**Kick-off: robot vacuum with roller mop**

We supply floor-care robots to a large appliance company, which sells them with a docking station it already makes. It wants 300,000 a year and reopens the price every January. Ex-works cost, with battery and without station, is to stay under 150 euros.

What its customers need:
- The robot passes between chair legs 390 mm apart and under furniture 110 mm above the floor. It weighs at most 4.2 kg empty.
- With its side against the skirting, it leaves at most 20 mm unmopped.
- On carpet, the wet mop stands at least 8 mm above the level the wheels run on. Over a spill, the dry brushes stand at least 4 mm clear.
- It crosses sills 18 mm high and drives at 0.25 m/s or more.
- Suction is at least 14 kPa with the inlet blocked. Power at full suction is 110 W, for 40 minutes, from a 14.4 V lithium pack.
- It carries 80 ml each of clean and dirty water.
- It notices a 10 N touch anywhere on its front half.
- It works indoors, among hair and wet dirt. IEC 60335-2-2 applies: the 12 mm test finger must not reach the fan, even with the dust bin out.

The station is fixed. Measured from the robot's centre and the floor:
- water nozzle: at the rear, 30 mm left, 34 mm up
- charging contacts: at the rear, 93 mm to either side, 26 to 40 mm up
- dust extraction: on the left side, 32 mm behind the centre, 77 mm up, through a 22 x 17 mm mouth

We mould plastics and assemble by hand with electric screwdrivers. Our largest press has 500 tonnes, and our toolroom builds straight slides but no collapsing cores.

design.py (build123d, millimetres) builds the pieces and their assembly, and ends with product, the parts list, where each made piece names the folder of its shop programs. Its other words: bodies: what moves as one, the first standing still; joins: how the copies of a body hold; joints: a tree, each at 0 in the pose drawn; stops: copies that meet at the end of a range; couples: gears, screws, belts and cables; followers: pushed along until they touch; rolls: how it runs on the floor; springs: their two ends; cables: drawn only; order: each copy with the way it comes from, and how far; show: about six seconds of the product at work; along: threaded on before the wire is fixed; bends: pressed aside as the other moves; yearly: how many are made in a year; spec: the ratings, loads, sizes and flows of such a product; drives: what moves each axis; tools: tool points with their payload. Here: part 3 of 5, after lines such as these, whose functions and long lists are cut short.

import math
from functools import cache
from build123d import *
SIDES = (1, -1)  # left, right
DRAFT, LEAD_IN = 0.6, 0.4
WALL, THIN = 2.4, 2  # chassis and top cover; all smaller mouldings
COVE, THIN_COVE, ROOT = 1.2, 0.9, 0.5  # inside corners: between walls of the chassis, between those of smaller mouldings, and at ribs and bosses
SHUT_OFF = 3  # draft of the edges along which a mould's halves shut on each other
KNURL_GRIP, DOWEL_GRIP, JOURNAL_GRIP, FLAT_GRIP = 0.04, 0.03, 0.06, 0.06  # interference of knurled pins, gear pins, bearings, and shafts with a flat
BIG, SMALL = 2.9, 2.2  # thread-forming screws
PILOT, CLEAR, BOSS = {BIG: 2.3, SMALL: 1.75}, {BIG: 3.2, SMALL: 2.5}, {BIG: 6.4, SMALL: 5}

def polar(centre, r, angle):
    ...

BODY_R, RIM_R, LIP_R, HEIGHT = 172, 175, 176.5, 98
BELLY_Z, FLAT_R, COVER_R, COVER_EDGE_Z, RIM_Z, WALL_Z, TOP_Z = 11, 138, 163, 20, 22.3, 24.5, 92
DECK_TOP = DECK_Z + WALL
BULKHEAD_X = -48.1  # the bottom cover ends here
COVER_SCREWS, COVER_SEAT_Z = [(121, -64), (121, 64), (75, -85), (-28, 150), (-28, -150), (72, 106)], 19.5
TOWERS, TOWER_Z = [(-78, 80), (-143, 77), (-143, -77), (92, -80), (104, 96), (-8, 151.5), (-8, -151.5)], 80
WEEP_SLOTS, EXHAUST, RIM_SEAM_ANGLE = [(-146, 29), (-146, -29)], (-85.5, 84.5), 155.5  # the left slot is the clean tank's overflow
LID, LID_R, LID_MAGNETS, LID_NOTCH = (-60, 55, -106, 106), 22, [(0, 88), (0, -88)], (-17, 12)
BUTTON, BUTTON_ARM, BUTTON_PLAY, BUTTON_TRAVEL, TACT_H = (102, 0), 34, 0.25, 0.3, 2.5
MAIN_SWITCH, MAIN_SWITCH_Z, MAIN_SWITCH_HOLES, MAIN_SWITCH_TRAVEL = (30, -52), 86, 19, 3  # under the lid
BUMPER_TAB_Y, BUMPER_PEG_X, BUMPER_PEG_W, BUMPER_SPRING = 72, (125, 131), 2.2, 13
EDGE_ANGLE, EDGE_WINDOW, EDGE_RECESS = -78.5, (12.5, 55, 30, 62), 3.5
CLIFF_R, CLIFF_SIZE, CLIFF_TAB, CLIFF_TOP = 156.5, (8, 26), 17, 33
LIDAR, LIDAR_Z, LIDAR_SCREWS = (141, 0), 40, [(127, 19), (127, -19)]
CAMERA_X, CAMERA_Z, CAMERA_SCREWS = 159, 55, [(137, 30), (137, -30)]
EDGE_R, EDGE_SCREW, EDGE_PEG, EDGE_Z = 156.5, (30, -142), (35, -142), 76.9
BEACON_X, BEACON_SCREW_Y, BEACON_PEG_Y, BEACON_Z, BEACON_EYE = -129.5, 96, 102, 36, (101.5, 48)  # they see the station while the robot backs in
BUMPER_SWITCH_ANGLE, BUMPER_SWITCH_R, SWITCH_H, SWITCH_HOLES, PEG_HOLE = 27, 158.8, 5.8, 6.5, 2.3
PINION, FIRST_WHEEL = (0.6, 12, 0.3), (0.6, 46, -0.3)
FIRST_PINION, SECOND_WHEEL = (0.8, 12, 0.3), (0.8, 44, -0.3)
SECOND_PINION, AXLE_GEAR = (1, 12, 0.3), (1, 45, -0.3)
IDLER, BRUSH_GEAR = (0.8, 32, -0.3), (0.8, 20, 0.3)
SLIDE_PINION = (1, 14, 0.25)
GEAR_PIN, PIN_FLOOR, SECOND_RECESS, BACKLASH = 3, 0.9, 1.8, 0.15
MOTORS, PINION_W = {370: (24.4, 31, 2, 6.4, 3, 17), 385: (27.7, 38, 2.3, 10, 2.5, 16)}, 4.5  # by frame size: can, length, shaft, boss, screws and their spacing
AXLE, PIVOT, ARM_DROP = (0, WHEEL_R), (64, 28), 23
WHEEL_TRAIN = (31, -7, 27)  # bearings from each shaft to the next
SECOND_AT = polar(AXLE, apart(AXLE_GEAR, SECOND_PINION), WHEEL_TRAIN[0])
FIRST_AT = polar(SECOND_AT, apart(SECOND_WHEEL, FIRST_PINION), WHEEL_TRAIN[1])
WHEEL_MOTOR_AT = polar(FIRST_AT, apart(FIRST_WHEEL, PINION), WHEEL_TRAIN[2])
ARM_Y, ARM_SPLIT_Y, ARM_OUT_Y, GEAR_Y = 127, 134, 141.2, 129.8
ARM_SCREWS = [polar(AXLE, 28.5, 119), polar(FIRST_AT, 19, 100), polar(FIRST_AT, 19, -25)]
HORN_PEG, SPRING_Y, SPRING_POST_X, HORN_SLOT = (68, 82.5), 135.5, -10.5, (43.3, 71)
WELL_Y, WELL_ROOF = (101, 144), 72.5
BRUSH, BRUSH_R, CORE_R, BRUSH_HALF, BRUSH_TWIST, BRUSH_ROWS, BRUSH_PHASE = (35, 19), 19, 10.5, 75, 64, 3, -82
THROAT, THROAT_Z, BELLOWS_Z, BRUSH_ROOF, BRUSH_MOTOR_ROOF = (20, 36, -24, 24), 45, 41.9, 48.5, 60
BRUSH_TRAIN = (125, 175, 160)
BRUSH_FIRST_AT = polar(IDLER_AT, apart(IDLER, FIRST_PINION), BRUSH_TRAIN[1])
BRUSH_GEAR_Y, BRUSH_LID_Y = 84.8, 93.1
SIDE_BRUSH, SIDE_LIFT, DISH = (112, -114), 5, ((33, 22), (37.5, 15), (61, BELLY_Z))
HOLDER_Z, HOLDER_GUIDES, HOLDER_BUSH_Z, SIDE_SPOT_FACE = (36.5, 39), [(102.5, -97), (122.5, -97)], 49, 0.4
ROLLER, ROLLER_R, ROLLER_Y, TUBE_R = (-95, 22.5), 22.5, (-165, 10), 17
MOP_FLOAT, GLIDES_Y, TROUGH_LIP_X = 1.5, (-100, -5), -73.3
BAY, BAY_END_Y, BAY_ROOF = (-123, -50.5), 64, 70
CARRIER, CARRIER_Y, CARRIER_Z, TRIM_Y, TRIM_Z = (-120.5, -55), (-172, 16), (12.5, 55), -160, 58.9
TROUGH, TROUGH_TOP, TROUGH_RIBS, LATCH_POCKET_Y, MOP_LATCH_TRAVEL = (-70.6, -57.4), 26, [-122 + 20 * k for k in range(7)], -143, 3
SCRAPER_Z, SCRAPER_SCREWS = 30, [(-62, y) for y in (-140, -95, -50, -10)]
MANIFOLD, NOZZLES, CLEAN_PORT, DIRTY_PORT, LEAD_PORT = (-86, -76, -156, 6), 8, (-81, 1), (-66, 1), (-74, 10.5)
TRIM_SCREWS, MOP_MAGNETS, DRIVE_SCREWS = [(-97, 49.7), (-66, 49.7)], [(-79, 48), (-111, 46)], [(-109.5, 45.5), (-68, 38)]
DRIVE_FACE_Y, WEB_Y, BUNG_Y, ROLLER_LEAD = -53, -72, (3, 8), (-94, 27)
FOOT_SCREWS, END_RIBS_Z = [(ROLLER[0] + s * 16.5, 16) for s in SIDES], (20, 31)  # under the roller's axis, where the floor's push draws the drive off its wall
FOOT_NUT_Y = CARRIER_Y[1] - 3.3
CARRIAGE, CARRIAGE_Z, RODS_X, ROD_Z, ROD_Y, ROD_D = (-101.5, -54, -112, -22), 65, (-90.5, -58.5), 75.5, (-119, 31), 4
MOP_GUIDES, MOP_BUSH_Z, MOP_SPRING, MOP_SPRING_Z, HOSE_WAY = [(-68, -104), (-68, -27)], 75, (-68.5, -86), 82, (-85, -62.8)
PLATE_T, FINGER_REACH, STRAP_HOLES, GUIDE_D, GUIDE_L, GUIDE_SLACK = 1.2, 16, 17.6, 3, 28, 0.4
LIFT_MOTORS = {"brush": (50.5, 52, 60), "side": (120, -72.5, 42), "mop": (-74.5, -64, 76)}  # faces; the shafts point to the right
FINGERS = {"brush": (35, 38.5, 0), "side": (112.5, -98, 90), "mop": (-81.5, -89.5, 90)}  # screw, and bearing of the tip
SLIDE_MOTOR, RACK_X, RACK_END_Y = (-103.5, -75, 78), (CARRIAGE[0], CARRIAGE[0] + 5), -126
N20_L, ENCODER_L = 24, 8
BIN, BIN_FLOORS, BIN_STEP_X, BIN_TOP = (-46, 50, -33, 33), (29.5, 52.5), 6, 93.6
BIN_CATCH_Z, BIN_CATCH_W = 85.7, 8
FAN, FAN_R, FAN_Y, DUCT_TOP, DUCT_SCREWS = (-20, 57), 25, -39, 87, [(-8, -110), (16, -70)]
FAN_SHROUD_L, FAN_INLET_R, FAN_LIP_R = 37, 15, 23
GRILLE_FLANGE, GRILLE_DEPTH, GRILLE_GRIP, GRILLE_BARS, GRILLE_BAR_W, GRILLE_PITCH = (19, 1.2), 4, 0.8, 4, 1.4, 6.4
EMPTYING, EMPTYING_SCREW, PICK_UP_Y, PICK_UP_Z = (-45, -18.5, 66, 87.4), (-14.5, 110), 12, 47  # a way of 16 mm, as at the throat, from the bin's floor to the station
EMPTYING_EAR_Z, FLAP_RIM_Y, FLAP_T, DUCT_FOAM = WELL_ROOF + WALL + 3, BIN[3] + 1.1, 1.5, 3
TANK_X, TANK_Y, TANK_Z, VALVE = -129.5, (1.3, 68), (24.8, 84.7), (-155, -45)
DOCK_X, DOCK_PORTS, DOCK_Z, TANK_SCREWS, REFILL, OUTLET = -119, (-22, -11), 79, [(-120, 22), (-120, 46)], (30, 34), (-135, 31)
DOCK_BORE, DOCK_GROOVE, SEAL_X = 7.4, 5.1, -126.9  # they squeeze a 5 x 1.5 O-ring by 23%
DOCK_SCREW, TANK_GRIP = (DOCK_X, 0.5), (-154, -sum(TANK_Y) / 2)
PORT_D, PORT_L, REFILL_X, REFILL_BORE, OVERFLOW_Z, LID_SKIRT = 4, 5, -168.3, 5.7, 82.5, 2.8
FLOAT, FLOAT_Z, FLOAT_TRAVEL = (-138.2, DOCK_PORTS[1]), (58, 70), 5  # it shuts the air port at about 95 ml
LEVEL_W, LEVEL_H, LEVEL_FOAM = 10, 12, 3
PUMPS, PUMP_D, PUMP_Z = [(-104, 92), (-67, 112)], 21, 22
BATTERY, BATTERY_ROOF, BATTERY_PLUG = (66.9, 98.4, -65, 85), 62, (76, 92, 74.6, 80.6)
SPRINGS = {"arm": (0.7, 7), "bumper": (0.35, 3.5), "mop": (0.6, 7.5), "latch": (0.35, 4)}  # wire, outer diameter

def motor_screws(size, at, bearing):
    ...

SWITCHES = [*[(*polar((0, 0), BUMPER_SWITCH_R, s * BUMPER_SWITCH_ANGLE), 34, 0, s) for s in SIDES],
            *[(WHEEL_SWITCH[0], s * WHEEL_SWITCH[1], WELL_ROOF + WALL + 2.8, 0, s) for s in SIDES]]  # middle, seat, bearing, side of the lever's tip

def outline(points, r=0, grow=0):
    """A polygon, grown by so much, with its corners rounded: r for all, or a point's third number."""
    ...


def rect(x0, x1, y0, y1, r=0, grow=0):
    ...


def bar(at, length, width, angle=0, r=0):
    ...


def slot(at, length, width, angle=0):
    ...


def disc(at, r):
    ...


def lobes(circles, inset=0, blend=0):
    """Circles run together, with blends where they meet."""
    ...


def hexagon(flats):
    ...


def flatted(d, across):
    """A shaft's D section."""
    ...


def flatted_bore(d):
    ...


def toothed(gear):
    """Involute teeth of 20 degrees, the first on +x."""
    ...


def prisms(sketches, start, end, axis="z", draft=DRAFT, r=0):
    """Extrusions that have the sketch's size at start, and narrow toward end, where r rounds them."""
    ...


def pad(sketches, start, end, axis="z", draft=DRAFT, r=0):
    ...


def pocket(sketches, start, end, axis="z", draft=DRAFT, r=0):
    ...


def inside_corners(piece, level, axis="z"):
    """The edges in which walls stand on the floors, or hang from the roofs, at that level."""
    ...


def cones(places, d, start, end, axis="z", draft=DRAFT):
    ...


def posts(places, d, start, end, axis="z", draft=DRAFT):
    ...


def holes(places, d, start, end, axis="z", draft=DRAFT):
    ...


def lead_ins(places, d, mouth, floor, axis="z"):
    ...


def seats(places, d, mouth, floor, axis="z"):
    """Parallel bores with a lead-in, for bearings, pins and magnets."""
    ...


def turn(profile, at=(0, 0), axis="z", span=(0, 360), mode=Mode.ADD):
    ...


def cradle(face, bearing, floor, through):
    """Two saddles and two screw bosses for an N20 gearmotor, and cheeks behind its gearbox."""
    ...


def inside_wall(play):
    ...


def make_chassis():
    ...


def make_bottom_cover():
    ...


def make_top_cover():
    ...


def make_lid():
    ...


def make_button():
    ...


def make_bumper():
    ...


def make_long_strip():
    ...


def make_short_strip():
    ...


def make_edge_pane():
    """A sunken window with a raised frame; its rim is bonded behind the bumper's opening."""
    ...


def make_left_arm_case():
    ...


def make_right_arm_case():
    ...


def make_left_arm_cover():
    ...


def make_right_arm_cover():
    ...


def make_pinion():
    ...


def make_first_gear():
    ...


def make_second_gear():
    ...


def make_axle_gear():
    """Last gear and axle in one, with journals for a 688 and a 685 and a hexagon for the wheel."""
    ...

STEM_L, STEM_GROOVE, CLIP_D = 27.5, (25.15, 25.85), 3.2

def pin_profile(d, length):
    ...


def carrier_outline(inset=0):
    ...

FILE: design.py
@cache
def make_drive_housing():
    """Cantilevered into the roller, round its gearmotor."""
    x, z = ROLLER
    root, tip = CARRIER_Y[1] - THIN + 0.1, DRIVE_FACE_Y - WALL
    ears = [outline([polar(ROLLER, 12, a - 90), polar(at, 2.6, a - 90), polar(at, 2.6, a + 90), polar(ROLLER, 12, a + 90)])
            for at in DRIVE_SCREWS for a in [math.degrees(math.atan2(at[1] - z, at[0] - x))]]
    with BuildPart() as housing:
        posts([ROLLER], 28.8, root, tip, "y", 0.55)
        pad([lobes([(ROLLER, 16.5), *[(at, 3.5) for at in FOOT_SCREWS]], 0, 3), *ears], root, root - 3, "y")
        posts(DRIVE_SCREWS, 5.6, root, root - 7.4, "y")
        add(prisms(carrier_outline(THIN - 0.13), 0, TOP_Z), mode=Mode.INTERSECT)  # its foot leans with the carrier's end wall
        holes([ROLLER], 25.6, root, DRIVE_FACE_Y, "y", 0.55)
        posts([ROLLER], 12.8, tip + 1, tip - 7, "y")
        fillet(inside_corners(housing, tip, "y") + inside_corners(housing, root - 3, "y").sort_by(SortBy.LENGTH)[-1:], ROOT)
        seats([ROLLER], 9 - JOURNAL_GRIP, tip - 7, tip, "y")  # bearing 684 and lip seal
        holes([ROLLER], 7.2, tip - 1, DRIVE_FACE_Y + 1, "y", 1)
        holes([(x + s * 9, z) for s in SIDES], 2.2, tip - 1, DRIVE_FACE_Y + 1, "y", 0)
        holes(DRIVE_SCREWS, PILOT[SMALL] + 0.08, root, root - 8, "y")
        holes(FOOT_SCREWS, 2.2, root, root - 3, "y", 0)
        pocket([hexagon(4.1).moved(Location((*at, 0), 30)) for at in FOOT_SCREWS], root - 3, FOOT_NUT_Y, "y", 0)
        pocket(bar(polar(ROLLER, 15, 75), 10, 4, 75), root + 1, root - 2.2, "y", 0)  # way of the motor's lead
    return housing.part


def twin_places(at, d):
    """(x, z) of a red and a black lead that run side by side."""
    return [(at[0] + s * d / 2, at[1] - s * d / 2) for s in SIDES]


@cache
def make_drive_bung():
    """Keeps water from the roller's motor, and grips its two leads."""
    y0, y1 = BUNG_Y
    with BuildPart() as bung:
        turn([(0, y0), (12.9, y0), (13, y1), (11, y1), (10.9, y0 + THIN), (0, y0 + THIN)], ROLLER, "y")
        holes(twin_places(ROLLER_LEAD, 1.1), 1.1, y0, y1, "y", 0)
    return bung.part


TROUGH_Y = (-165.3, CARRIER_Y[1] - THIN - 0.6)
LATCH_AT = (sum(TROUGH) / 2, -162.5)


@cache
def make_trough():
    (x0, x1), (y0, y1), z0 = TROUGH, TROUGH_Y, CARRIER_Z[0]
    with BuildPart() as trough:
        pad(rect(x0, x1, y0, y1, 1), z0, TROUGH_TOP)
        pocket(rect(x0 + 1.5, x1 - 1.5, LATCH_POCKET_Y + 1.5, y1 - 1.5, 1.2), TROUGH_TOP, z0 + 1.6, r=THIN_COVE)
        pocket(rect(x0 + 1.4, x1 - 1.4, y0 - 1, LATCH_POCKET_Y), z0, z0 + 6.5)  # the latch slides here
        pocket(rect(x0 + 1.5, x1 - 1.5, y0 - 2, LATCH_POCKET_Y, 1), TROUGH_TOP, z0 + 8.3, r=ROOT)
        pad(rect(x0 + 1.6, x1 - 1.6, y0 - 1.7, y0 + 1), z0 + 6.5, z0 + 8.3, draft=0)  # this bridge keeps the latch in, with the trough taken out
        pocket(rect(LATCH_AT[0] - 2.4, LATCH_AT[0] + 2.4, LATCH_AT[1] - 2.4, LATCH_AT[1] + 2.4 + MOP_LATCH_TRAVEL), z0, TROUGH_TOP)
        pad([bar((LATCH_AT[0] + s * 2.9, LATCH_POCKET_Y - 2), 1.2, 5) for s in SIDES], z0 + 7, z0 + 2)  # the spring's far end lies between these
        pad([bar((x0 + 2.3, y), 4.6, 1.2) for y in TROUGH_RIBS], z0 + 1, z0 - 0.9, draft=0)
        pad([bar((x0 - 0.6, y), 2.2, 1.2) for y in TROUGH_RIBS], z0 - 0.9, z0 + 2, draft=0)
        pad([bar((x, y), 2, 1.2) for x in (x0 + 2, x1 - 2) for y in (-130, -70, -10)], z0 + 1, TROUGH_TOP - 4.5)  # the strainer's ledges
        pad(rect(x0 + 3, x1 - 3, y1 - 1, y1 + 2.2), z0 + 2.5, z0 + 4.4, draft=0)
        # A lip in the pile catches what the scraper presses out; a rim leads it past the latch
        pad(outline([(x0 + 1, TROUGH_TOP), (TROUGH_LIP_X, TROUGH_TOP + 0.8), (TROUGH_LIP_X, TROUGH_TOP - 0.2), (x0 + 0.1, TROUGH_TOP - 1.5, THIN_COVE), (x0 + 0.2, TROUGH_TOP - 3), (x0 + 1, TROUGH_TOP - 3)]),
            TRIM_Y + 0.5, ROLLER_Y[1], "y", 0)
        pad(rect(x0 + 0.2, x0 + 1.4, TRIM_Y + 0.5, LATCH_POCKET_Y + 2), TROUGH_TOP - 0.1, SCRAPER_Z - 1.3)
    return trough.part


@cache
def make_strainer():
    (x0, x1), middle = TROUGH, sum(TROUGH) / 2
    with BuildPart() as strainer:
        pad(rect(x0 + 1.7, x1 - 1.7, LATCH_POCKET_Y + 1.8, TROUGH_Y[1] - 1.8, 1), TROUGH_TOP - 3, TROUGH_TOP - 4.5, draft=0)
        holes([(middle + (k % 2 - 0.5) * 3.6, -136 + 2.6 * k) for k in range(50)], 2, 0, TROUGH_TOP, draft=0)  # finer than any bore beyond
        pocket(rect(x0, DIRTY_PORT[0] + 3.4, DIRTY_PORT[1] - 3.5, DIRTY_PORT[1] + 6, 1), 0, TROUGH_TOP, draft=0)
    return strainer.part


@cache
def make_mop_latch():
    """Slides under the trough; its nose rides over the carrier's ledge and lies on it, and its tail carries the spring."""
    (x, y), z0 = LATCH_AT, CARRIER_Z[0]
    with BuildPart() as latch:
        pad(rect(x - 4.9, x + 4.9, y - 4.5, y + 6, 1), z0 + 6.3, z0 + 0.2)
        pocket(rect(x - 3.5, x + 3.5, y + 2.8, y + 4.7), z0 + 6.4, z0 + 2)
        pad(outline([(y - 7, z0 + 2.1), (y - 4, z0 + 2.1), (y - 4, z0 + 6.3), (y - 4.5, z0 + 6.3), (y - 7, z0 + 2.7)]), x - 3.5, x + 3.5, "x", 0)
        pad(rect(x - 1.1, x + 1.1, y + 5.5, LATCH_POCKET_Y - MOP_LATCH_TRAVEL - 0.5), z0 + 3.3, z0 + 5.5, draft=0)
        posts([LATCH_AT], 4.5, z0 + 6, z0 + 8.5, draft=0)
        holes([LATCH_AT], PILOT[SMALL] + 0.08, z0 + 8.5, z0 + 1.6)
    return latch.part


SCRAPER, SCRAPER_T = (-75.8, -58, -158, 6), 0.8


@cache
def make_scraper():
    with BuildPart() as scraper:
        pad(rect(*SCRAPER, 1), 0, SCRAPER_T, draft=0)
        holes(SCRAPER_SCREWS, CLEAR[SMALL], 0, SCRAPER_T, draft=0)
        holes([DIRTY_PORT], 7, 0, SCRAPER_T, draft=0)
    return scraper.part


@cache
def make_manifold():
    """Welded under the carrier's roof; it drips clean water along the roller."""
    x0, x1, y0, y1 = MANIFOLD
    roof, step = CARRIER_Z[1] - THIN, (y1 - y0) / NOZZLES
    with BuildPart() as manifold:
        pad(rect(*MANIFOLD, 3), roof, roof - 5.5)
        pocket(rect(*MANIFOLD, 1.5, -1.6), roof, roof - 4, r=THIN_COVE)
        holes([((x0 + x1) / 2, y0 + step * (k + 0.5)) for k in range(NOZZLES)], 1.2, roof, roof - 6, draft=0)
    return manifold.part


RACK_Z = SLIDE_MOTOR[2] - SLIDE_PINION[0] * (SLIDE_PINION[1] / 2 + SLIDE_PINION[2])


def rack_outline():
    """Teeth of 20 degrees; a gap lies under the pinion."""
    module, slope = SLIDE_PINION[0], math.tan(math.radians(20))
    pitch, half = math.pi * module, module * (math.pi / 2 - BACKLASH) / 2
    flanks = ((-half - 1.25 * module * slope, -1.25), (module * slope - half, 1), (half - module * slope, 1), (half + 1.25 * module * slope, -1.25))
    teeth = [(SLIDE_MOTOR[1] + (k + 0.5) * pitch + y, RACK_Z + z * module) for k in range(-16, 3) for y, z in flanks]
    return outline([(teeth[0][0] - 0.1, CARRIAGE_Z + 1), *teeth, (teeth[-1][0] + 0.1, CARRIAGE_Z + 1)])


@cache
def make_mop_carriage():
    x0, x1, y0, y1 = CARRIAGE
    floor = CARRIAGE_Z + THIN
    with BuildPart() as carriage:
        pad([rect(*CARRIAGE, 2), rect(*RACK_X, RACK_END_Y, y0 + 3, 1)], CARRIAGE_Z, floor, draft=0)
        pad(rack_outline(), RACK_X[0] + 0.6, RACK_X[1] - 0.6, "x", 0)
        pad([rect(x - 4.1, x + 4.1, y, y + 3.8) for x in RODS_X for y in (y0, y1 - 3.8)], CARRIAGE_Z, ROD_Z + 4)
        pad([bar((x, (y0 + y1) / 2), 1.8, y1 - y0 - 2) for x in RODS_X], floor - 0.5, ROD_Z - 3)
        fillet(inside_corners(carriage, floor).filter_by(Axis.Y).filter_by(lambda e: e.length > 0.8 * (y1 - y0)), THIN_COVE)
        holes([(x, ROD_Z) for x in RODS_X], ROD_D + 0.15, y0 - 1, y1 + 1, "y", 0)
        posts(MOP_GUIDES, 6.8, floor - 0.5, MOP_BUSH_Z)
        holes(MOP_GUIDES[:1], GUIDE_D + 0.33, MOP_BUSH_Z, CARRIAGE_Z, draft=0.5)
        pocket(slot(MOP_GUIDES[1], GUIDE_D + 0.33 + 2 * GUIDE_SLACK, GUIDE_D + 0.33, 90), MOP_BUSH_Z, CARRIAGE_Z, draft=0.5)  # it takes up the scatter of the pins' distance
        posts([MOP_SPRING], 11.6, floor - 0.5, MOP_SPRING_Z + 1.6)
        fillet(inside_corners(carriage, floor).filter_by(lambda e: e.is_closed), THIN_COVE)
        holes([MOP_SPRING], 8.4, CARRIAGE_Z, MOP_SPRING_Z)
        holes([FINGERS["mop"][:2]], 6.6, CARRIAGE_Z, floor, draft=0)
        pocket(rect(-83, -74, LIFT_MOTORS["mop"][1] - 17, LIFT_MOTORS["mop"][1] - 5, 1), CARRIAGE_Z, floor, draft=0)  # the crank dips in here
        cradle(LIFT_MOTORS["mop"], -90, floor, THIN)
    return carriage.part


@cache
def make_slide_pinion():
    with BuildPart() as pinion:
        pad(toothed(SLIDE_PINION), 2, 7, draft=0)
        holes([(0, 0)], 9, 7.1, 4)
        posts([(0, 0)], 6.1, 3.9, 8.5)
        posts([(0, 0)], 6, 2.1, 1)
        pocket(flatted_bore(3), 0, 9, draft=0)
        lead_ins([(0, 0)], 3, 1, 7)
    return pinion.part


# ---- Water

def tank_outline(y0, y1, r, grow=0):
    with BuildSketch() as sketch:
        Circle(r + grow)
        add(rect(-200, TANK_X + grow, y0 - grow, y1 + grow), mode=Mode.INTERSECT)
        fillet(sketch.vertices(), max(3.6 + grow, 0.5))
    return sketch.sketch


CLEAN_TANK, DIRTY_TANK, TANK_WALL = (*TANK_Y, BODY_R - 3.2), (-TANK_Y[1], -TANK_Y[0], BODY_R + 0.2), 1.7


def tank(shape):
    pad(tank_outline(*shape), TANK_Z[1], TANK_Z[0])
    pocket(tank_outline(*shape, -TANK_WALL), TANK_Z[1], TANK_Z[0] + TANK_WALL, r=THIN_COVE)


def tank_lid(shape, gap, depth):
    pad(tank_outline(*shape), TANK_Z[1], TANK_Z[1] + THIN)
    pad(tank_outline(*shape, -TANK_WALL - gap) - tank_outline(*shape, -TANK_WALL - gap - 1.2), TANK_Z[1], TANK_Z[1] - depth, draft=0)


@cache
def make_clean_tank():
    with BuildPart() as clean:
        posts([REFILL], 10, -BODY_R + 12, REFILL_X, "x")  # the station's nozzle comes here
        posts([OUTLET], 3.8, TANK_Y[1] - 2, TANK_Y[1] + 6, "y")
        tank(CLEAN_TANK)
        posts(WEEP_SLOTS[:1], 9.2, TANK_Z[0] + 1, OVERFLOW_Z)  # breather and overflow, open to the floor
        fillet(inside_corners(clean, TANK_Z[0] + TANK_WALL), THIN_COVE)
        holes(WEEP_SLOTS[:1], 6.2, TANK_Z[0], OVERFLOW_Z)
        holes([REFILL], REFILL_BORE, REFILL_X, -BODY_R + 14, "x")
        holes([OUTLET], 1.9, TANK_Y[1] + 7, TANK_Y[1] - 4, "y")
    return clean.part


@cache
def make_clean_lid():
    with BuildPart() as lid:
        tank_lid(CLEAN_TANK, 0.1, 1.5)
        pad([rect(TANK_X - 1, x + 3.5, y - 3.5, y + 3.5, 1) for x, y in TANK_SCREWS], TANK_Z[1], TANK_Z[1] + THIN)
        holes(TANK_SCREWS, CLEAR[SMALL], TANK_Z[1], HEIGHT, draft=0)
    return lid.part


@cache
def make_dirty_tank():
    """Part of the rear wall; it pulls out backward, off the dock's two spigots."""
    ports = [(y, DOCK_Z) for y in DOCK_PORTS]
    with BuildPart() as dirty:
        posts(ports, 10.2, TANK_X - 1, TANK_X + PORT_L, "x")
        tank(DIRTY_TANK)
        seats(ports, DOCK_BORE, TANK_X + PORT_L, TANK_X - 0.4, "x")
        holes(ports, PORT_D, TANK_X, TANK_X - 3, "x", 0)
        holes([VALVE], 10.1, TANK_Z[0] - 1, TANK_Z[0] + 3, draft=0)
    return dirty.part


@cache
def make_dirty_lid():
    """Pulls off for rinsing; in the robot, the top cover holds it down."""
    top, r = TANK_Z[1] + THIN, BODY_R - WALL
    with BuildPart() as lid:
        tank_lid(DIRTY_TANK, 1, LID_SKIRT)
        turn([(r + 1.2, top - 0.5), (r - 1.4, top + 1.05), (r - 2, top + 1.05), (r - 5.4, top - 0.5)], span=(195.8, 198))  # detent behind the wall; its ramps let go both ways
        pad(bar(TANK_GRIP, 15, 23, r=5), top - 1, top - 11, draft=3, r=THIN_COVE + 1.7)  # finger well
        pocket(bar(TANK_GRIP, 11.6, 19.6, r=3.3), top, top - 9.2, draft=3, r=THIN_COVE)
        fillet(inside_corners(lid, TANK_Z[1]), ROOT)
    return lid.part


@cache
def make_lid_seal():
    """Stretched round the dirty lid's skirt; the tank squeezes it by a fifth."""
    with BuildPart() as seal:
        pad(tank_outline(*DIRTY_TANK, 0.25 - TANK_WALL), TANK_Z[1], TANK_Z[1] - 1.6, draft=0)
        pad(tank_outline(*DIRTY_TANK, 0.25 - TANK_WALL), TANK_Z[1] - 1.6, TANK_Z[1] - LID_SKIRT, draft=18)
        pocket(tank_outline(*DIRTY_TANK, -TANK_WALL - 1.05), TANK_Z[1], TANK_Z[1] - LID_SKIRT, draft=0)
        fillet(seal.faces().sort_by(Axis.Z)[-1].inner_wires()[0].edges(), ROOT)
    return seal.part


@cache
def make_tank_dock():
    """Two spigots: dirty water in on the right, air out on the left."""
    ports, r, tip = [(y, DOCK_Z) for y in DOCK_PORTS], DOCK_BORE / 2 - 0.15, SEAL_X - 2.8
    with BuildPart() as dock:
        for end in (BAY_ROOF + WALL + 0.2, DOCK_Z + 5):
            pad(rect(DOCK_X - 1.15, DOCK_X + 1.15, DOCK_PORTS[0] - 5.4, DOCK_PORTS[1] + 5.4), DOCK_Z, end)
        pad(rect(DOCK_X - 3, DOCK_X + 3, DOCK_PORTS[1] + 4.5, DOCK_SCREW[1] + 3.2, 1), DOCK_Z, DOCK_Z + THIN)
        for at in ports:  # toward the tank a groove for the O-ring, away from it a barb for a hose of 3 mm bore
            turn([(0, tip), (r - 0.5, tip), (r, tip + 0.5), (r, SEAL_X - 1.05), (DOCK_GROOVE / 2, SEAL_X - 1.05), (DOCK_GROOVE / 2, SEAL_X + 1.05), (r, SEAL_X + 1.05), (r, DOCK_X),
                  (2.2, DOCK_X), (2.2, DOCK_X + 4.5), (2.45, DOCK_X + 4.5), (2.2, DOCK_X + 7), (0, DOCK_X + 7)], at, "x")
        holes(ports, 2.8, tip, DOCK_X, "x")
        holes(ports, 2.5, DOCK_X + 7, DOCK_X - 0.1, "x")
        holes([DOCK_SCREW], CLEAR[SMALL], DOCK_Z, HEIGHT, draft=0)
    return dock.part


@cache
def make_sensor_pad():
    """On the mop bay's wall; it presses the level sensor on the dirty tank, which comes out without it."""
    with BuildPart() as foam:
        pad(rect(-LEVEL_H, 0, -LEVEL_W / 2, LEVEL_W / 2, 1), 0, LEVEL_FOAM, draft=0)
    return foam.part


@cache
def make_pump_sleeve():
    with BuildPart() as sleeve:
        turn([(6, 0), (PUMP_D / 2 + 1.95, 0), (PUMP_D / 2 + 2.1, 14), (PUMP_D / 2 - 0.2, 14), (PUMP_D / 2 - 0.32, 2), (6, 2)])
    return sleeve.part


# ---- Air

FILTER = (FAN[0] - 22.5, FAN[0] + 22.5, BIN[2] + 5.25, BIN[2] + 16.25)
FILTER_Z, FILTER_FOAM, DUCT_MOUTH_Y = (BIN_FLOORS[0] + 1.8, BIN_TOP - 3), 4, FLAP_RIM_Y + 2.2
FLAP = (EMPTYING[0] + 3.3, EMPTYING[1] - 3.3, EMPTYING[2] + 3.7, EMPTYING[3] - 1.7)  # the port that it covers
FLAP_LAPS, FLAP_SEAT_Y = (FLAP[0] - 1, FLAP[1] + 1, FLAP[2] - 1.5, FLAP[3] + 3), FLAP_RIM_Y - FLAP_T - 0.2
FLAP_RIM = (EMPTYING[0] - 0.3, EMPTYING[1] + 0.8, EMPTYING[2] - 5, FLAP_LAPS[3] + 2)


def bin_outlet():
    return cones([FAN], 38, BIN[2] - 1, BIN[2] + 2.7, "y", 0)[0].cut(*prisms([bar(FAN, 40, 1.6, a) for a in (0, 90)], BIN[2] - 2, BIN[2] + 4, "y", 0))


@cache
def make_bin():
    x0, x1, y0, y1 = BIN
    deep, shallow = BIN_FLOORS
    with BuildPart() as dust_bin:
        pad(rect(*BIN, 4), BIN_TOP, deep)
        pocket(rect(BIN_STEP_X, x1 + 4, y0 - 2, y1 + 2, 1.5), deep, shallow, r=THIN_COVE)
        # The flap lies sunk in a rim, whose ramp presses the duct's gasket back as the bin goes in
        pad(outline([(y1 - 3, FLAP_RIM[2]), (y1 - 0.5, FLAP_RIM[2]), (FLAP_RIM_Y, EMPTYING[2] - 1), (FLAP_RIM_Y, FLAP_RIM[3]), (y1 - 3, FLAP_RIM[3])]), *FLAP_RIM[:2], "x", 0)
        pocket(rect(*FLAP_LAPS, 1, 0.3), y1 + 2, FLAP_SEAT_Y, "y", 0)
        with BuildPart(mode=Mode.SUBTRACT) as room:
            pad(rect(*BIN, 2.2, -1.8), BIN_TOP, deep + 1.8)
            pocket(rect(BIN_STEP_X - 1.8, x1 + 6, y0 - 6, y1 + 6, 4), deep, shallow + 1.8, r=THIN_COVE + 1.8)
            floors = room.faces().filter_by(Plane.XY).sort_by(Axis.Z)
            fillet([*floors[0].edges(), *floors[1].edges().sort_by(Axis.X)[1:]], THIN_COVE)
        pad(rect(*THROAT, 3.6, 1.7), shallow + 1, shallow + 22)  # the chimney keeps the dust from falling back
        fillet(inside_corners(dust_bin, shallow + 1.8), THIN_COVE)
        pocket(rect(*THROAT, 2), shallow - 1, shallow + 23)
        pad([rect(x0 + 1.5, x0 + 6, FILTER[3] + 0.1, FILTER[3] + 1.3), rect(FILTER[1] - 4, BIN_STEP_X - 1, FILTER[3] + 0.1, FILTER[3] + 1.3)], shallow, deep + 1, draft=-DRAFT)
        pad(rect(FILTER[1] - 0.1, BIN_STEP_X - 1, FILTER[2] + 4, FILTER[2] + 5.3), shallow, deep + 1, draft=-DRAFT)
        pad([bar((x, 0), 1.4, BIN_CATCH_W) for x in (x0, x1)], BIN_TOP, BIN_CATCH_Z)  # the cover's hooks catch under these
        add(bin_outlet(), mode=Mode.SUBTRACT)
        pocket(rect(*FLAP, 1), y1 + 1, y1 - 3, "y", 0)
    return dust_bin.part


@cache
def make_bin_cover():
    """The bin is lifted by it; two hooks hold it on."""
    half, z = BIN_CATCH_W / 2, BIN_CATCH_Z - 0.1
    hook = [(0.95, BIN_TOP), (0.86, z), (0.05, z), (0.05, z - 0.5), (0.9, z - 2), (2.15, z - 2), (2.25, BIN_TOP)]
    with BuildPart() as cover:
        pad(rect(*BIN, 4), BIN_TOP, BIN_TOP + THIN)
        pad(rect(*BIN, 2.1, -1.9) - rect(*BIN, 1, -3.2), BIN_TOP, BIN_TOP - 2.9, draft=0)
        pad(rect(FILTER[0] + 4, FILTER[1] - 4, FILTER[3] - 0.55, FILTER[3] + 0.85), BIN_TOP + 0.5, BIN_TOP - 7)  # holds the filter's top against its gasket
        for x, way in ((BIN[0], -1), (BIN[1], 1)):
            pad(rect(x - way * 0.5, x + way * 2.25, -half - 2, half + 2), BIN_TOP, BIN_TOP + THIN)
            pocket(rect(x - way * 0.45, x + way * 0.95, -half - 0.1, half + 0.1), BIN_TOP, HEIGHT, draft=0)
            add(prisms(outline([(x + way * out, z) for out, z in hook]), -half, half, "y", 0)[0] & prisms(bar((x, 0), 9, BIN_CATCH_W), BIN_TOP, z - 3, draft=SHUT_OFF)[0])
        # Two walls shut the emptying port off from the bin but at their foot, so that the station's air sweeps the floor
        back, side, front = BIN[0] + 2.1, BIN[3] - 2.1, EMPTYING[1] + 1.5
        pad(outline([(back, PICK_UP_Y), (front, PICK_UP_Y, COVE + WALL), (front, side), (front - WALL, side), (front - WALL, PICK_UP_Y + WALL, COVE), (back, PICK_UP_Y + WALL)]),
            BIN_TOP + 0.5, PICK_UP_Z, draft=0.52)
        pad([bar((x, -2), 16, 24, r=5) for x in (-20, 8)], BIN_TOP + 1, BIN_TOP - 8, draft=5, r=THIN_COVE + 1.8)  # finger wells
        pocket([bar((x, -2), 12.6, 20.6, r=3.3) for x in (-20, 8)], BIN_TOP + THIN, BIN_TOP - 6.2, draft=5, r=THIN_COVE)
        roots = inside_corners(cover, BIN_TOP)
        fillet(roots.filter_by_position(Axis.X, BIN[0] + 3, BIN[1] - 3).filter_by_position(Axis.Y, BIN[2] + 3, BIN[3] - 3), THIN_COVE)  # the seat outside the skirt stays flat
    return cover.part


@cache
def make_bin_flap():
    """Drawn shut by the robot's own fan, and stiff enough to stay on its seat when the mouth is blocked; the station's suction opens it."""
    with BuildPart() as flap:
        pad(rect(*FLAP_LAPS, 1), 0, FLAP_T, draft=0)
    return flap.part


@cache
def make_filter_gasket():
    """Between the filter's rim and the bin's wall, squeezed by 30%."""
    rim = (FILTER[0], FILTER[1] - 0.5, FILTER_Z[0] + THIN_COVE, FILTER_Z[1])
    with BuildPart() as gasket:
        pad(rect(*rim, 1) - rect(*rim, 1, -4), 0, FILTER_FOAM, draft=0)
    return gasket.part


@cache
def make_duct_gasket():
    """Between the emptying duct and the bin, squeezed by a quarter."""
    with BuildPart() as gasket:
        pad(rect(*EMPTYING, 1, 0.8) - rect(*EMPTYING, 1, -1.7), 0, DUCT_FOAM, draft=0)
    return gasket.part


@cache
def make_emptying_duct():
    x0, x1, z0, z1 = EMPTYING
    (x, y), start = EMPTYING_SCREW, DUCT_MOUTH_Y
    with BuildPart() as duct:
        for end in (z0, z1):
            pad(rect(x0, x1, start, 175), EMPTYING_EAR_Z, end)
        pad(rect(x1 - 1, x + 3.5, y - 3.5, y + 3.5, 1), EMPTYING_EAR_Z, EMPTYING_EAR_Z + THIN, draft=0)
        add(cones([(0, 0)], 2 * (BODY_R - WALL) + 1.4, 0, TOP_Z), mode=Mode.INTERSECT)
        for end in (start, 172):
            pocket(rect(*EMPTYING, 1.5, -1.7), end, y - 8, "y", 0.52)
        holes([EMPTYING_SCREW], CLEAR[SMALL], 0, HEIGHT, draft=0)
    return duct.part


@cache
def make_fan_collar():
    """Parts suction from exhaust; its lip seals on the bin."""
    with BuildPart() as collar:
        pad(rect(BULKHEAD_X, 7.6, DECK_TOP, DUCT_TOP - THIN, COVE), FAN_Y, FAN_Y + 2.5, "y", 0)
        turn([(FAN_R + 1.8, FAN_Y + 1), (FAN_R + 1.7, FAN_Y - 7), (FAN_R - 0.5, FAN_Y - 7), (FAN_R - 0.6, FAN_Y + 1)], FAN, "y")
        turn([(20.5, FAN_Y + 1), (21, BIN[2] + 1.2), (22, BIN[2] + 1.2), (FAN_LIP_R, FAN_Y + 1)], FAN, "y")
        holes([FAN], 2 * (FAN_INLET_R + GRILLE_BAR_W) - GRILLE_GRIP, FAN_Y - 1, FAN_Y + 3, "y", 0)
        holes([FAN], 2 * (GRILLE_FLANGE[0] + 0.7), FAN_Y - 1, FAN_Y + GRILLE_FLANGE[1], "y", 0)  # with room for the grille's gate mark
    return collar.part


@cache
def make_fan_grille():
    """Keeps fingers from the impeller while the bin is out; the collar grips its rim, and holds its flange on the fan's face."""
    (flange, thick), rim = GRILLE_FLANGE, FAN_INLET_R + GRILLE_BAR_W
    bars = [bar(((k - (GRILLE_BARS - 1) / 2) * GRILLE_PITCH, 0), GRILLE_BAR_W, 2 * flange) for k in range(GRILLE_BARS)]
    with BuildPart() as grille:
        posts([(0, 0)], 2 * flange, 0, thick)
        posts([(0, 0)], 2 * rim, 0, GRILLE_DEPTH)
        pocket(disc((0, 0), FAN_INLET_R) - bars, GRILLE_DEPTH, 0)
    return grille.part


@cache
def make_fan_ring():
    with BuildPart() as ring:
        turn([(FAN_R - 0.6, 0), (FAN_R + 2.05, 0), (FAN_R + 1.95, 8), (FAN_R - 0.5, 8)])
    return ring.part


DUCT_PLAN = [(BAY[1] - 0.2, 0), (BAY[1] - 0.2, -180), (-14, -180), (-14, -104), (10.3, -104), (10.3, 0)]
DUCT_EARS = list(zip(DUCT_SCREWS, (WELL_ROOF + WALL + 3, BRUSH_ROOF + WALL + 3), (-15.5, 9)))  # screw, seat, and the wall that it stands off


def past_fan_collar():
    return prisms(rect(-70, 30, FAN_Y + 3, 19), DUCT_TOP + 1, DECK_TOP - 1, draft=SHUT_OFF)[0]


def duct_hood(inset):
    with BuildPart() as hood:
        pad(outline(DUCT_PLAN, 3 - inset, -inset), DECK_TOP, DUCT_TOP - inset)
        add(past_fan_collar(), mode=Mode.SUBTRACT)
        add(inside_wall(1.4), mode=Mode.INTERSECT)
    return hood.part


def duct_notches():
    """The walls stand on the roofs of the mop bay, the brush bay and the wheel well, and leave a way for the fan's lead."""
    plans = [(rect(-60, -40, -190, 0), BAY_ROOF + WALL), (rect(0, 20, -110, 0), BRUSH_ROOF + WALL),
             (rect(-60, 20, -WELL_Y[1] - WALL, -WELL_Y[0] + WALL), WELL_ROOF + WALL), (rect(0, 20, -85.5, -78.5), FAN[1] + 3)]
    return [prisms(plan, top, 0, draft=-SHUT_OFF)[0] for plan, top in plans]


@cache
def make_air_duct():
    """Hood over the fan; it leads the exhaust over the right wheel to the vents."""
    with BuildPart() as duct:
        add(duct_hood(0))
        pocket(outline(DUCT_PLAN, 1.6, -1.8), DECK_TOP, DUCT_TOP - THIN, r=THIN_COVE)
        for notch in duct_notches():
            add(notch, mode=Mode.SUBTRACT)
        pad(bar((FAN[0], FAN_Y - 31), 20, 1.6), DUCT_TOP - 1, FAN[1] + FAN_R + 2)
        for (x, y), z, wall_x in DUCT_EARS:
            pad(rect(wall_x, x + 3.5, y - 3.3, y + 3.3), z, z + THIN, draft=0)
        holes(DUCT_SCREWS, CLEAR[SMALL], 0, HEIGHT, draft=0)
    return duct.part


# ---- Bought parts

@cache
def make_screw(d, length, pointed=True):
    """Pan head: ISO 7049 for plastics, ISO 7045 with a metric thread."""
    head, high = {BIG: (5.5, 2.4), SMALL: (4.2, 1.83), 3: (5.6, 2.4), 2.5: (5, 2.1), 2: (4, 1.6), 1.6: (3.2, 1.3)}[d]
    tip, point = (0.1 * d, 0.8 * d) if pointed else (0.38 * d, 0.12 * d)
    with BuildPart() as screw:
        turn([(0, -length), (tip, -length), (d / 2, point - length), (d / 2, 0), (head / 2, 0), (head / 2, 0.55 * high), (0.32 * head, high), (0, high)])
        pocket([bar((0, 0), 0.55 * head, 0.13 * head, a) for a in (0, 90)], high, 0.45 * high, draft=0)
    return screw.part


def make_nut():
    """ISO 4032 M2."""
    with BuildPart() as nut:
        pad(hexagon(4), 0, 1.6, draft=0)
        holes([(0, 0)], 2, 0, 1.6, draft=0)
    return nut.part


@cache
def make_pin(d, length):
    with BuildPart() as pin:
        turn(pin_profile(d, length))
    return pin.part


@cache
def make_tube(bore, d, length):
    with BuildPart() as tube:
        turn([(bore / 2, 0), (d / 2, 0), (d / 2, length), (bore / 2, length)])
    return tube.part


def make_spring(which, fitted):
    wire, outer = SPRINGS[which]
    return make_tube(outer - 2 * wire, outer, fitted)


BEARINGS = {"688": (8, 16, 5), "685": (5, 11, 5), "684": (4, 9, 4), "683": (3, 7, 3)}


def make_bearing_ring(name, ring):
    bore, d, width = BEARINGS[name]
    race = bore + 0.32 * (d - bore)
    return make_tube(bore, race, width) if ring == "inner" else make_tube(race + 0.4, d, width)


def make_o_ring(bore, cord):
    with BuildPart() as ring:
        Torus((bore + cord) / 2, cord / 2)
    return ring.part


def make_e_clip():
    with BuildPart() as clip:
        posts([(0, 0)], 7, 0, 0.6, draft=0)
        holes([(0, 0)], CLIP_D, 0, 0.6, draft=0)
        pocket(rect(0, 4, -1.35, 1.35), 0, 0.6, draft=0)
    return clip.part

def make_motor(size, encoder):
    """Brushed can motor, face at z = 0, with two tapped holes; the Hall board lies on its tail."""
    d, length, shaft, boss, screw, spacing = MOTORS[size]
    with BuildPart() as motor:
        turn([(0, 1.6), (boss / 2, 1.6), (boss / 2, 0), (d / 2, 0, 1), (d / 2, -length), (0, -length)])
        if encoder:
            pad(bar((0, 0), 20, 14, r=3), -length, -length - 1.6, draft=0)
        holes([(0, 0)], shaft + 0.1, 2, -length - 2, draft=0)
        holes([(s * spacing / 2, 0) for s in SIDES], screw, 0, -3.5, draft=0)
    return motor.part


def make_rotor(size, encoder):
    length, shaft = MOTORS[size][1:3]
    with BuildPart() as rotor:
        posts([(0, 0)], shaft - 0.02, 7.5, -length - 2 * encoder, draft=0)
        pad([bar((0, 0), shaft + 0.06, 0.1, a) for a in (0, 60, 120)], 3.5, 6.5, draft=0)  # a light straight knurl keys the pinion; retaining compound fills the rest
        if encoder:
            posts([(0, 0)], 11, -length - 2, -length - 4.5, draft=0)
    return rotor.part


def make_small_gearmotor(encoder):
    """N20, face at z = 0, with two M1.6 holes; Hall board, magnet and plug stand behind its tail."""
    with BuildPart() as motor:
        pad(bar((0, 0), 12, 10), 0, -9, draft=0)
        pad(disc((0, 0), 6) & bar((0, 0), 13, 10), -9, -N20_L, draft=0)
        if encoder:
            pad(bar((0, 0), 12, 12, r=1), -N20_L, -N20_L - ENCODER_L, draft=0)
        posts([(0, 0)], 4, 0, 0.7, draft=0)
        holes([(0, 0)], 3.06, 1, -8, draft=0)
        holes([(s * 4.5, 0) for s in SIDES], 1.6, 0, -2.5, draft=0)
    return motor.part


def make_gearmotor_shaft(d, length, flat):
    with BuildPart() as shaft:
        posts([(0, 0)], d, -7.95, length - flat, draft=0)
        pad(flatted(d, d - 0.5), length - flat, length, draft=0)
    return shaft.part


def make_roller_motor():
    with BuildPart() as motor:
        turn([(0, 1), (3.5, 1), (3.5, 0), (12, 0), (12, -21), (11.6, -21), (11.6, -48), (0, -48)])
        holes([(0, 0)], 4.06, 2, -8, draft=0)
        holes([(s * 9, 0) for s in SIDES], 2, 0, -4, draft=0)
    return motor.part


def make_fan():
    """Inlet at z = 0; shroud, diffuser vanes and motor lie toward +z."""
    with BuildPart() as fan:
        turn([(FAN_INLET_R, 0), (FAN_R, 0), (FAN_R, FAN_SHROUD_L), (FAN_R - 1.5, FAN_SHROUD_L), (FAN_R - 1.5, 9), (FAN_INLET_R, 2)])
        turn([(1.6, 16), (17, 16), (17, 48), (12, 52), (0, 52), (0, 30), (1.6, 30)])
        pad([bar(polar((0, 0), 20.3, a), 7.6, 1, a) for a in range(0, 360, 45)], 18, 36, draft=0)
    return fan.part


def make_impeller():
    with BuildPart() as impeller:
        turn([(0, 4), (3, 4), (6, 11), (20.5, 14.5), (20.5, 15.7), (1.55, 15.7), (1.55, 29.9), (0, 29.9)])
        pad([bar(polar((0, 0), 12, a), 15, 0.7, a + 25) for a in range(0, 360, 40)], 7.5, 15, draft=0)
    return impeller.part


def make_pump():
    """Diaphragm pump standing on its motor, with inlet and outlet on top."""
    with BuildPart() as pump:
        turn([(0, 0), (PUMP_D / 2, 0), (PUMP_D / 2, 34, 2), (0, 34)])
        posts([(s * 5, 0) for s in SIDES], 3.5, 34, 40, draft=0)
    return pump.part


def make_elbow():
    with BuildPart() as elbow:
        turn([(0, -2), (2, -2), (2, 0), (2.9, 0), (2.9, 6.6, 1), (0, 6.6)])
        posts([(0, 3.8)], 3.5, 0, 9, "y", 0)
        holes([(0, 0)], 2.6, -2, 5.2, draft=0)
        holes([(0, 3.8)], 2.4, 0, 9, "y", 0)
    return elbow.part


def make_valve(d, length):
    with BuildPart() as valve:
        turn([(d / 4, 0), (d / 2, 0), (d / 2, length), (0, length + 2), (0, length - 1), (d / 4, length - 1)])
    return valve.part


def make_refill_valve():
    """Duckbill; its flange bears the station's nozzle, and its bead lies behind the tank's wall."""
    with BuildPart() as valve:
        turn([(1.5, -1.2), (4.5, -1.2), (4.5, 0), (3, 0), (3, 5.1), (3.4, 5.1), (3, 7), (0, 10), (0, 6.5), (1.5, 6.5)])
    return valve.part


def make_float_valve():
    """Cage, seat and elbow, about the float's axis; the air comes in on the side away from the water."""
    low, seat, reach = FLOAT_Z[0], FLOAT_Z[1] + FLOAT_TRAVEL, TANK_X - 0.5 - FLOAT[0]
    with BuildPart() as valve:
        turn([(3, low - 1.2), (6.5, low - 1.2), (6.5, seat + 1.2), (2.6, seat + 1.2), (2.6, DOCK_Z + 2.5), (0, DOCK_Z + 2.5), (0, seat), (5.3, seat), (5.3, low), (3, low)])
        posts([(0, DOCK_Z)], PORT_D - 0.06, 0, reach, "x", 0)
        holes([(0, 0)], 2.6, seat, DOCK_Z + 1.4, draft=0)
        holes([(0, DOCK_Z)], 2.5, 0, reach, "x", 0)
        pocket(rect(-3, 3, 0, 7), seat - 4, seat - 1, draft=0)
    return valve.part


def make_level_sensor():
    """Potted; its sensing face, at x = 0, lies on the tank's wall."""
    with BuildPart() as sensor:
        pad(rect(0.03, 2.5, -LEVEL_W / 2, LEVEL_W / 2), 0, LEVEL_H, draft=0)
    return sensor.part


def make_beacon_receiver():
    """Wide-angle infrared receiver under a dome; about its screw, with its peg toward +y."""
    eye, peg_y = (BEACON_EYE[0] - BEACON_SCREW_Y, BEACON_EYE[1] - BEACON_Z), BEACON_PEG_Y - BEACON_SCREW_Y
    with BuildPart() as receiver:
        pad(rect(-2.7, 2.7, -3, peg_y + 3, 1), 0, 2, draft=0)
        turn([(0, 1), (2.6, 1), (2.6, eye[1] + 4, 2.4), (0, eye[1] + 4)], (0, eye[0]))
        holes([(0, 0)], CLEAR[SMALL], 0, 2, draft=0)
        holes([(0, peg_y)], PEG_HOLE, 0, 2, draft=0)
    return receiver.part


def make_main_switch():
    """Slide switch with a flange at z = 0; it slides along y."""
    with BuildPart() as switch:
        pad(bar((0, 0), 6, MAIN_SWITCH_HOLES + 5, r=1), 0, 0.6, draft=0)
        pad(bar((0, 0), 6, 12.6), 0, -7, draft=0)
        pocket(bar((0, 0), 3.2, 3 + MAIN_SWITCH_TRAVEL), 1, -1, draft=0)
        pocket(bar((0, 0), 4.6, 7.2 + MAIN_SWITCH_TRAVEL), -1, -3.1, draft=0)
        holes([(0, s * MAIN_SWITCH_HOLES / 2) for s in SIDES], CLEAR[SMALL], 0, 1, draft=0)
    return switch.part


def make_main_switch_knob():
    at = (0, -MAIN_SWITCH_TRAVEL / 2)
    with BuildPart() as knob:
        pad(bar(at, 4.5, 7), -3.05, -1.05, draft=0)
        pad(bar(at, 3, 3), -1.05, 9, draft=0)
    return knob.part


def make_filter():
    x0, x1, y0, y1 = FILTER
    z0, z1 = FILTER_Z
    with BuildPart() as paper:
        pad(rect(x0, x1 - 0.5, y0, y1), z0, z1, draft=0)
        pocket([outline([(x - 1.4, y1 + 0.1), (x, y0 + 2), (x + 1.4, y1 + 0.1)]) for x in (x0 + 4 + 3.3 * k for k in range(12))], z0 + 2, z1 - 2, draft=0)
    return paper.part


def make_battery():
    with BuildPart() as battery:
        pad(rect(*BATTERY, 3), BELLY_Z + THIN + 3.8, BATTERY_ROOF, draft=0)
        pocket(rect(*BATTERY_PLUG, 0, 0.15), BATTERY_ROOF, BATTERY_ROOF - 7.2, draft=0)  # its socket
        pocket(rect(*BATTERY_PLUG, 0, 1.4), BATTERY_ROOF, BATTERY_ROOF - 1.2, draft=0)
    return battery.part


def make_battery_plug():
    """Snaps into the bay's roof; the pack mates with it as it goes in."""
    x0, x1, y0, y1 = BATTERY_PLUG
    top = BATTERY_ROOF + WALL
    with BuildPart() as plug:
        pad(rect(*BATTERY_PLUG), BATTERY_ROOF - 7, top + 2.6, draft=0)
        pad(rect(*BATTERY_PLUG, 0, 1.2), BATTERY_ROOF - 1, BATTERY_ROOF, draft=0)
        for x, way in ((x0, -1), (x1, 1)):
            pad(outline([(x, top + 0.05), (x + way * 0.6, top + 0.05), (x, top + 2.6)]), y0, y1, "y", 0)
            pocket(rect(x - way * 0.8, x - way * 1.6, y0, y1), top + 2.6, BATTERY_ROOF, draft=0)
    return plug.part


def make_lidar():
    with BuildPart() as base:
        pad(lobes([(LIDAR, 18), *[(at, 3.5) for at in LIDAR_SCREWS]]) + outline([LIDAR, *LIDAR_SCREWS]), LIDAR_Z, LIDAR_Z + 2, draft=0)
        posts([LIDAR], 36, LIDAR_Z, LIDAR_Z + 5, draft=0)
        holes([LIDAR], 8.1, LIDAR_Z + 5, LIDAR_Z + 1, draft=0)
        holes(LIDAR_SCREWS, CLEAR[SMALL], LIDAR_Z, LIDAR_Z + 3, draft=0)
    return base.part


def make_lidar_head():
    with BuildPart() as head:
        turn([(0, 1.05), (4, 1.05), (4, 5.3), (16, 5.3), (16, 13.8), (0, 13.8)])
        holes([(s * 5, 9.5) for s in SIDES], 6, 17, 13, "x", 0)
    return head.part


def make_camera():
    """Colour camera, structured-light projector and lamp in one bar."""
    with BuildPart() as camera:
        pad(rect(CAMERA_X - 16, CAMERA_X, -36, 36, 1), CAMERA_Z, CAMERA_Z + 20, draft=0)
        pad([rect(x - 3.4, CAMERA_X - 15, y - 4, y + 4, 1) for x, y in CAMERA_SCREWS], CAMERA_Z, CAMERA_Z + 2, draft=0)
        holes(CAMERA_SCREWS, CLEAR[BIG], CAMERA_Z, CAMERA_Z + 2, draft=0)
        holes([(y, CAMERA_Z + 7) for y in (-4, 12)], 8, CAMERA_X, CAMERA_X - 2, "x", 0)
        posts([(y, CAMERA_Z + 7) for y in (-4, 12)], 4, CAMERA_X - 2, CAMERA_X - 0.5, "x", 0)
        pocket([rect(-26, -12, CAMERA_Z + 10, CAMERA_Z + 13), *[rect(s * y, s * (y + 0.8), CAMERA_Z + 1, CAMERA_Z + 19) for s in SIDES for y in (29.5, 31.2, 32.9)]], CAMERA_X, CAMERA_X - 0.6, "x", 0)
    return camera.part


def make_edge_sensor():
    at, (x, y), seat = polar((0, 0), EDGE_R, EDGE_ANGLE), EDGE_SCREW, EDGE_Z
    with BuildPart() as sensor:
        pad(bar(at, 9, 30, EDGE_ANGLE, 1), 42, 62, draft=0)
        pad(bar(at, 2, 10, EDGE_ANGLE), 62, seat + 2, draft=0)
        pad(rect(x - 3, EDGE_PEG[0] + 2.5, at[1], y + 2.2), seat, seat + 2, draft=0)
        holes([EDGE_PEG], PEG_HOLE, seat, seat + 2, draft=0)
        holes([EDGE_SCREW], CLEAR[SMALL], seat, seat + 2, draft=0)
        pocket([bar(polar(polar(at, 4.5, EDGE_ANGLE), s * 7, EDGE_ANGLE + 90), 2, 9, EDGE_ANGLE) for s in SIDES], 44, 56, draft=0)
    return sensor.part


def make_cliff_sensor():
    """Infrared pair behind its own window; the screw tab lies on +y."""
    with BuildPart() as sensor:
        pad(bar((0, 0), *CLIFF_SIZE, r=1.5), COVER_EDGE_Z - 0.5, CLIFF_TOP + 2, draft=0)
        pad(rect(-3, 3, 0, CLIFF_TAB + 3, 1), CLIFF_TOP, CLIFF_TOP + 2, draft=0)
        holes([(0, CLIFF_TAB)], CLEAR[SMALL], CLIFF_TOP, CLIFF_TOP + 2, draft=0)
        pocket([bar((0, s * 6), 5.6, 10.6, r=1) for s in SIDES], 0, COVER_EDGE_Z + 0.7, draft=0)
        posts([(0, s * 8) for s in SIDES], 3, COVER_EDGE_Z + 1, COVER_EDGE_Z - 0.3, draft=10)
    return sensor.part


LEVER_PIVOT, LEVER_TIP, LEVER_SWING = (5, -5.4), (10.2, 7), 20
LEVER_RESTS = 2 * [5.4] + 2 * [0]  # degrees: the bumper at rest takes up part of its levers' free travel


def make_microswitch():
    """Subminiature, D2F size, 12.8 x 6.5 x 5.8; it lies flat on a screw and a peg. Its lever faces +x, and switches when its tip is 6.8 from the holes."""
    with BuildPart() as switch:
        pad(rect(-2.2, 4.3, -6.4, 6.4), 0, SWITCH_H, draft=0)
        for z in (0, SWITCH_H - 1):
            pad(bar(LEVER_PIVOT, 2, 2), z, z + 1, draft=0)
        holes([LEVER_PIVOT], 1.06, 0, SWITCH_H, draft=0)
        holes([(0, s * SWITCH_HOLES / 2) for s in SIDES], PEG_HOLE, 0, SWITCH_H, draft=0)
    return switch.part


def make_switch_lever():
    with BuildPart() as lever:
        pad(outline([(x + side * 0.11, y) for (x, y), side in zip((LEVER_PIVOT, LEVER_TIP, LEVER_TIP, LEVER_PIVOT), (1, 1, -1, -1))]), 1.05, SWITCH_H - 1.05, draft=0)
        posts([LEVER_PIVOT], 1.3, 1.05, SWITCH_H - 1.05, draft=0)
        posts([LEVER_PIVOT], 1, 0.1, SWITCH_H - 0.1, draft=0)
    return lever.part


def make_tactile_switch():
    with BuildPart() as switch:
        pad(bar((0, 0), 6, 6), 0, TACT_H - 0.6, draft=0)
        holes([(0, 0)], 3.5, TACT_H, TACT_H - 1.6 - BUTTON_TRAVEL, draft=0)
    return switch.part


# ---- Assembly

def down(x, y, z, spin=0):
    """Upright: a screw goes down from here."""
    return Location((x, y, z), (0, 0, spin))


def up(x, y, z):
    return Location((x, y, z), (180, 0, 0))


def across(at, y, way=1, angle=0):
    """On an axis along y through at = (x, z); the piece's z points along way, and its x stands angle above the level."""
    return Pos(at[0], y, at[1]) * Rot(-90 * way, 0, 0) * Rot(0, 0, -way * angle)


def ahead(x, y, z, way=1, angle=0):
    return Pos(x, y, z) * Rot(0, 90 * way, 0) * Rot(0, 0, 90 + angle)


def leaning(x, y, z, side):
    """On a drafted wall across x whose top leans forward; the piece's x points to that side."""
    return Pos(x, y, z) * Rot(0, DRAFT, 0) * Rot(0, 0, 90 - 90 * side)


def meshed(gear, angle, mate, bearing):
    """The angle of a mate's first tooth, which lies on that bearing from the gear."""
    return bearing + 180 - 180 / mate[1] + (bearing - angle) * gear[1] / mate[1]


SECOND_ANGLE = meshed(AXLE_GEAR, 0, SECOND_PINION, WHEEL_TRAIN[0])
FIRST_ANGLE = meshed(SECOND_WHEEL, SECOND_ANGLE, FIRST_PINION, WHEEL_TRAIN[1])
PINION_ANGLE = meshed(FIRST_WHEEL, FIRST_ANGLE, PINION, WHEEL_TRAIN[2])
PLUG_ANGLE = BRUSH_PHASE - BRUSH_TWIST / 2  # of the rails' ends
IDLER_ANGLE = meshed(BRUSH_GEAR, PLUG_ANGLE, IDLER, BRUSH_TRAIN[0])
BRUSH_FIRST_ANGLE = meshed(IDLER, IDLER_ANGLE, FIRST_PINION, BRUSH_TRAIN[1])
BRUSH_PINION_ANGLE = meshed(FIRST_WHEEL, BRUSH_FIRST_ANGLE, PINION, BRUSH_TRAIN[2])
SIDE_BEARING = math.degrees(math.atan2(*SIDE_BRUSH[::-1]))
ARM_SPRING = (SPRING_POST_X - 2, HORN_PEG[0] + 2)  # its hooks bear on the far sides of post and peg
LATCH_SPRING = (LATCH_AT[1] + 6, LATCH_POCKET_Y)
STRAPPED = [*[(face, -90) for face in LIFT_MOTORS.values()], (SLIDE_MOTOR, 0)]
SWITCH_PLACES = [down(x, y, z + SWITCH_H / 2, a) * Rot(90 - 90 * s, 0, 0) * Pos(0, 0, -SWITCH_H / 2) for x, y, z, a, s in SWITCHES]

if __name__ == "__main__":
    here = Location()
    big, small, small_long = make_screw(BIG, 9.5), make_screw(SMALL, 6.5), make_screw(SMALL, 9.5)
    gear_pin, magnet = make_pin(GEAR_PIN, 14), make_pin(6, 3)
    wheel_motor, wheel_rotor = make_motor(370, True), make_rotor(370, True)
    lift_gearmotor, gearmotor_shaft, fine_screw = make_small_gearmotor(True), make_gearmotor_shaft(3, 9, 8), make_screw(2, 5, False)
    beacon, level_sensor, lean = make_beacon_receiver(), make_level_sensor(), math.tan(math.radians(DRAFT))
    cliff_sensor, switch, lever, pump, elbow, o_ring = make_cliff_sensor(), make_microswitch(), make_switch_lever(), make_pump(), make_elbow(), make_o_ring(5, 1.5)
    wheel_axes = lambda at, y, angle=0: [across(at, s * y, s, angle) for s in SIDES]
    lift_axes = lambda angle: [across(face[::2], face[1], -1, angle) for face in LIFT_MOTORS.values()]
    side_axis = down(*SIDE_BRUSH, 0)
    side_motor = lambda spin: down(*SIDE_BRUSH, HOLDER_Z[1], spin) * Rot(180, 0, 0)
    roller_axis = across(ROLLER, 0)
    filter_place = Pos(0, FILTER[2], FILTER_Z[0]) * Rot(DRAFT, 0, 0) * Pos(0, -FILTER[2], -FILTER_Z[0])  # it leans with the bin's wall
    bearing_places = {"688": [*wheel_axes(AXLE, 119), across(BRUSH, 83)], "685": wheel_axes(AXLE, 135.5),
                      "684": [across(ROLLER, DRIVE_FACE_Y - WALL, -1)], "683": [across(BRUSH, -BRUSH_HALF - 3.4, -1)]}
    assembly = Compound(children=[
        here * make_chassis(),  # Chassis-1
        here * make_bottom_cover(),  # Bottom cover-1
        here * make_top_cover(),  # Top cover-1
        here * make_lid(),  # Lid-1
        here * make_button(),  # Button-1
        *[up(x, y, COVER_SEAT_Z) * big for x, y in COVER_SCREWS],  # Cover screw
        *[up(x, y, TOWER_Z - WALL) * big for x, y in TOWERS],  # Tower screw
        *[down(x, y, z) * magnet for z in (TOP_Z - 3, TOP_Z + 0.1) for x, y in LID_MAGNETS],  # Lid magnet
        here * make_bumper(),  # Bumper-1
        here * make_long_strip(),  # Long strip-1
        here * make_short_strip(),  # Short strip-1
        here * make_edge_pane(),  # Edge pane-1
        *[ahead(BUMPER_PEG_X[1], s * BUMPER_TAB_Y, 24) * make_spring("bumper", BUMPER_SPRING) for s in SIDES],  # Bumper spring
        # Wheel modules
        here * make_left_arm_case(),  # Left arm case-1
        here * make_right_arm_case(),  # Right arm case-1
        here * make_left_arm_cover(),  # Left arm cover-1
        here * make_right_arm_cover(),  # Right arm cover-1
        *[across(at, s * (ARM_SPLIT_Y + 3), s) * small_long for s in SIDES for at in ARM_SCREWS],  # Arm screw
        *[place * wheel_motor for place in wheel_axes(WHEEL_MOTOR_AT, ARM_Y, WHEEL_TRAIN[2] + 90)],  # Wheel motor
        *[place * wheel_rotor for place in wheel_axes(WHEEL_MOTOR_AT, ARM_Y)],  # Wheel rotor
        *[across(at, s * (ARM_Y + THIN), s) * make_screw(3, 5, False) for s in SIDES for at in motor_screws(370, WHEEL_MOTOR_AT, WHEEL_TRAIN[2])],  # Motor screw
        *[place * make_pinion() for place in wheel_axes(WHEEL_MOTOR_AT, GEAR_Y + 0.2, PINION_ANGLE)],  # Pinion
        *[place * make_first_gear() for place in [*wheel_axes(FIRST_AT, GEAR_Y + 1, FIRST_ANGLE), across(BRUSH_FIRST_AT, BRUSH_GEAR_Y, 1, BRUSH_FIRST_ANGLE)]],  # First gear
        *[place * make_second_gear() for place in wheel_axes(SECOND_AT, GEAR_Y, SECOND_ANGLE)],  # Second gear
        *[place * make_axle_gear() for place in wheel_axes(AXLE, GEAR_Y)],  # Axle gear
        *[across(at, s * (ARM_Y + PIN_FLOOR), s) * gear_pin for s in SIDES for at in (FIRST_AT, SECOND_AT)],  # Arm gear pin
        *[place * make_bearing_ring("688", "inner") for place in bearing_places["688"]],  # Bearing 688 inner
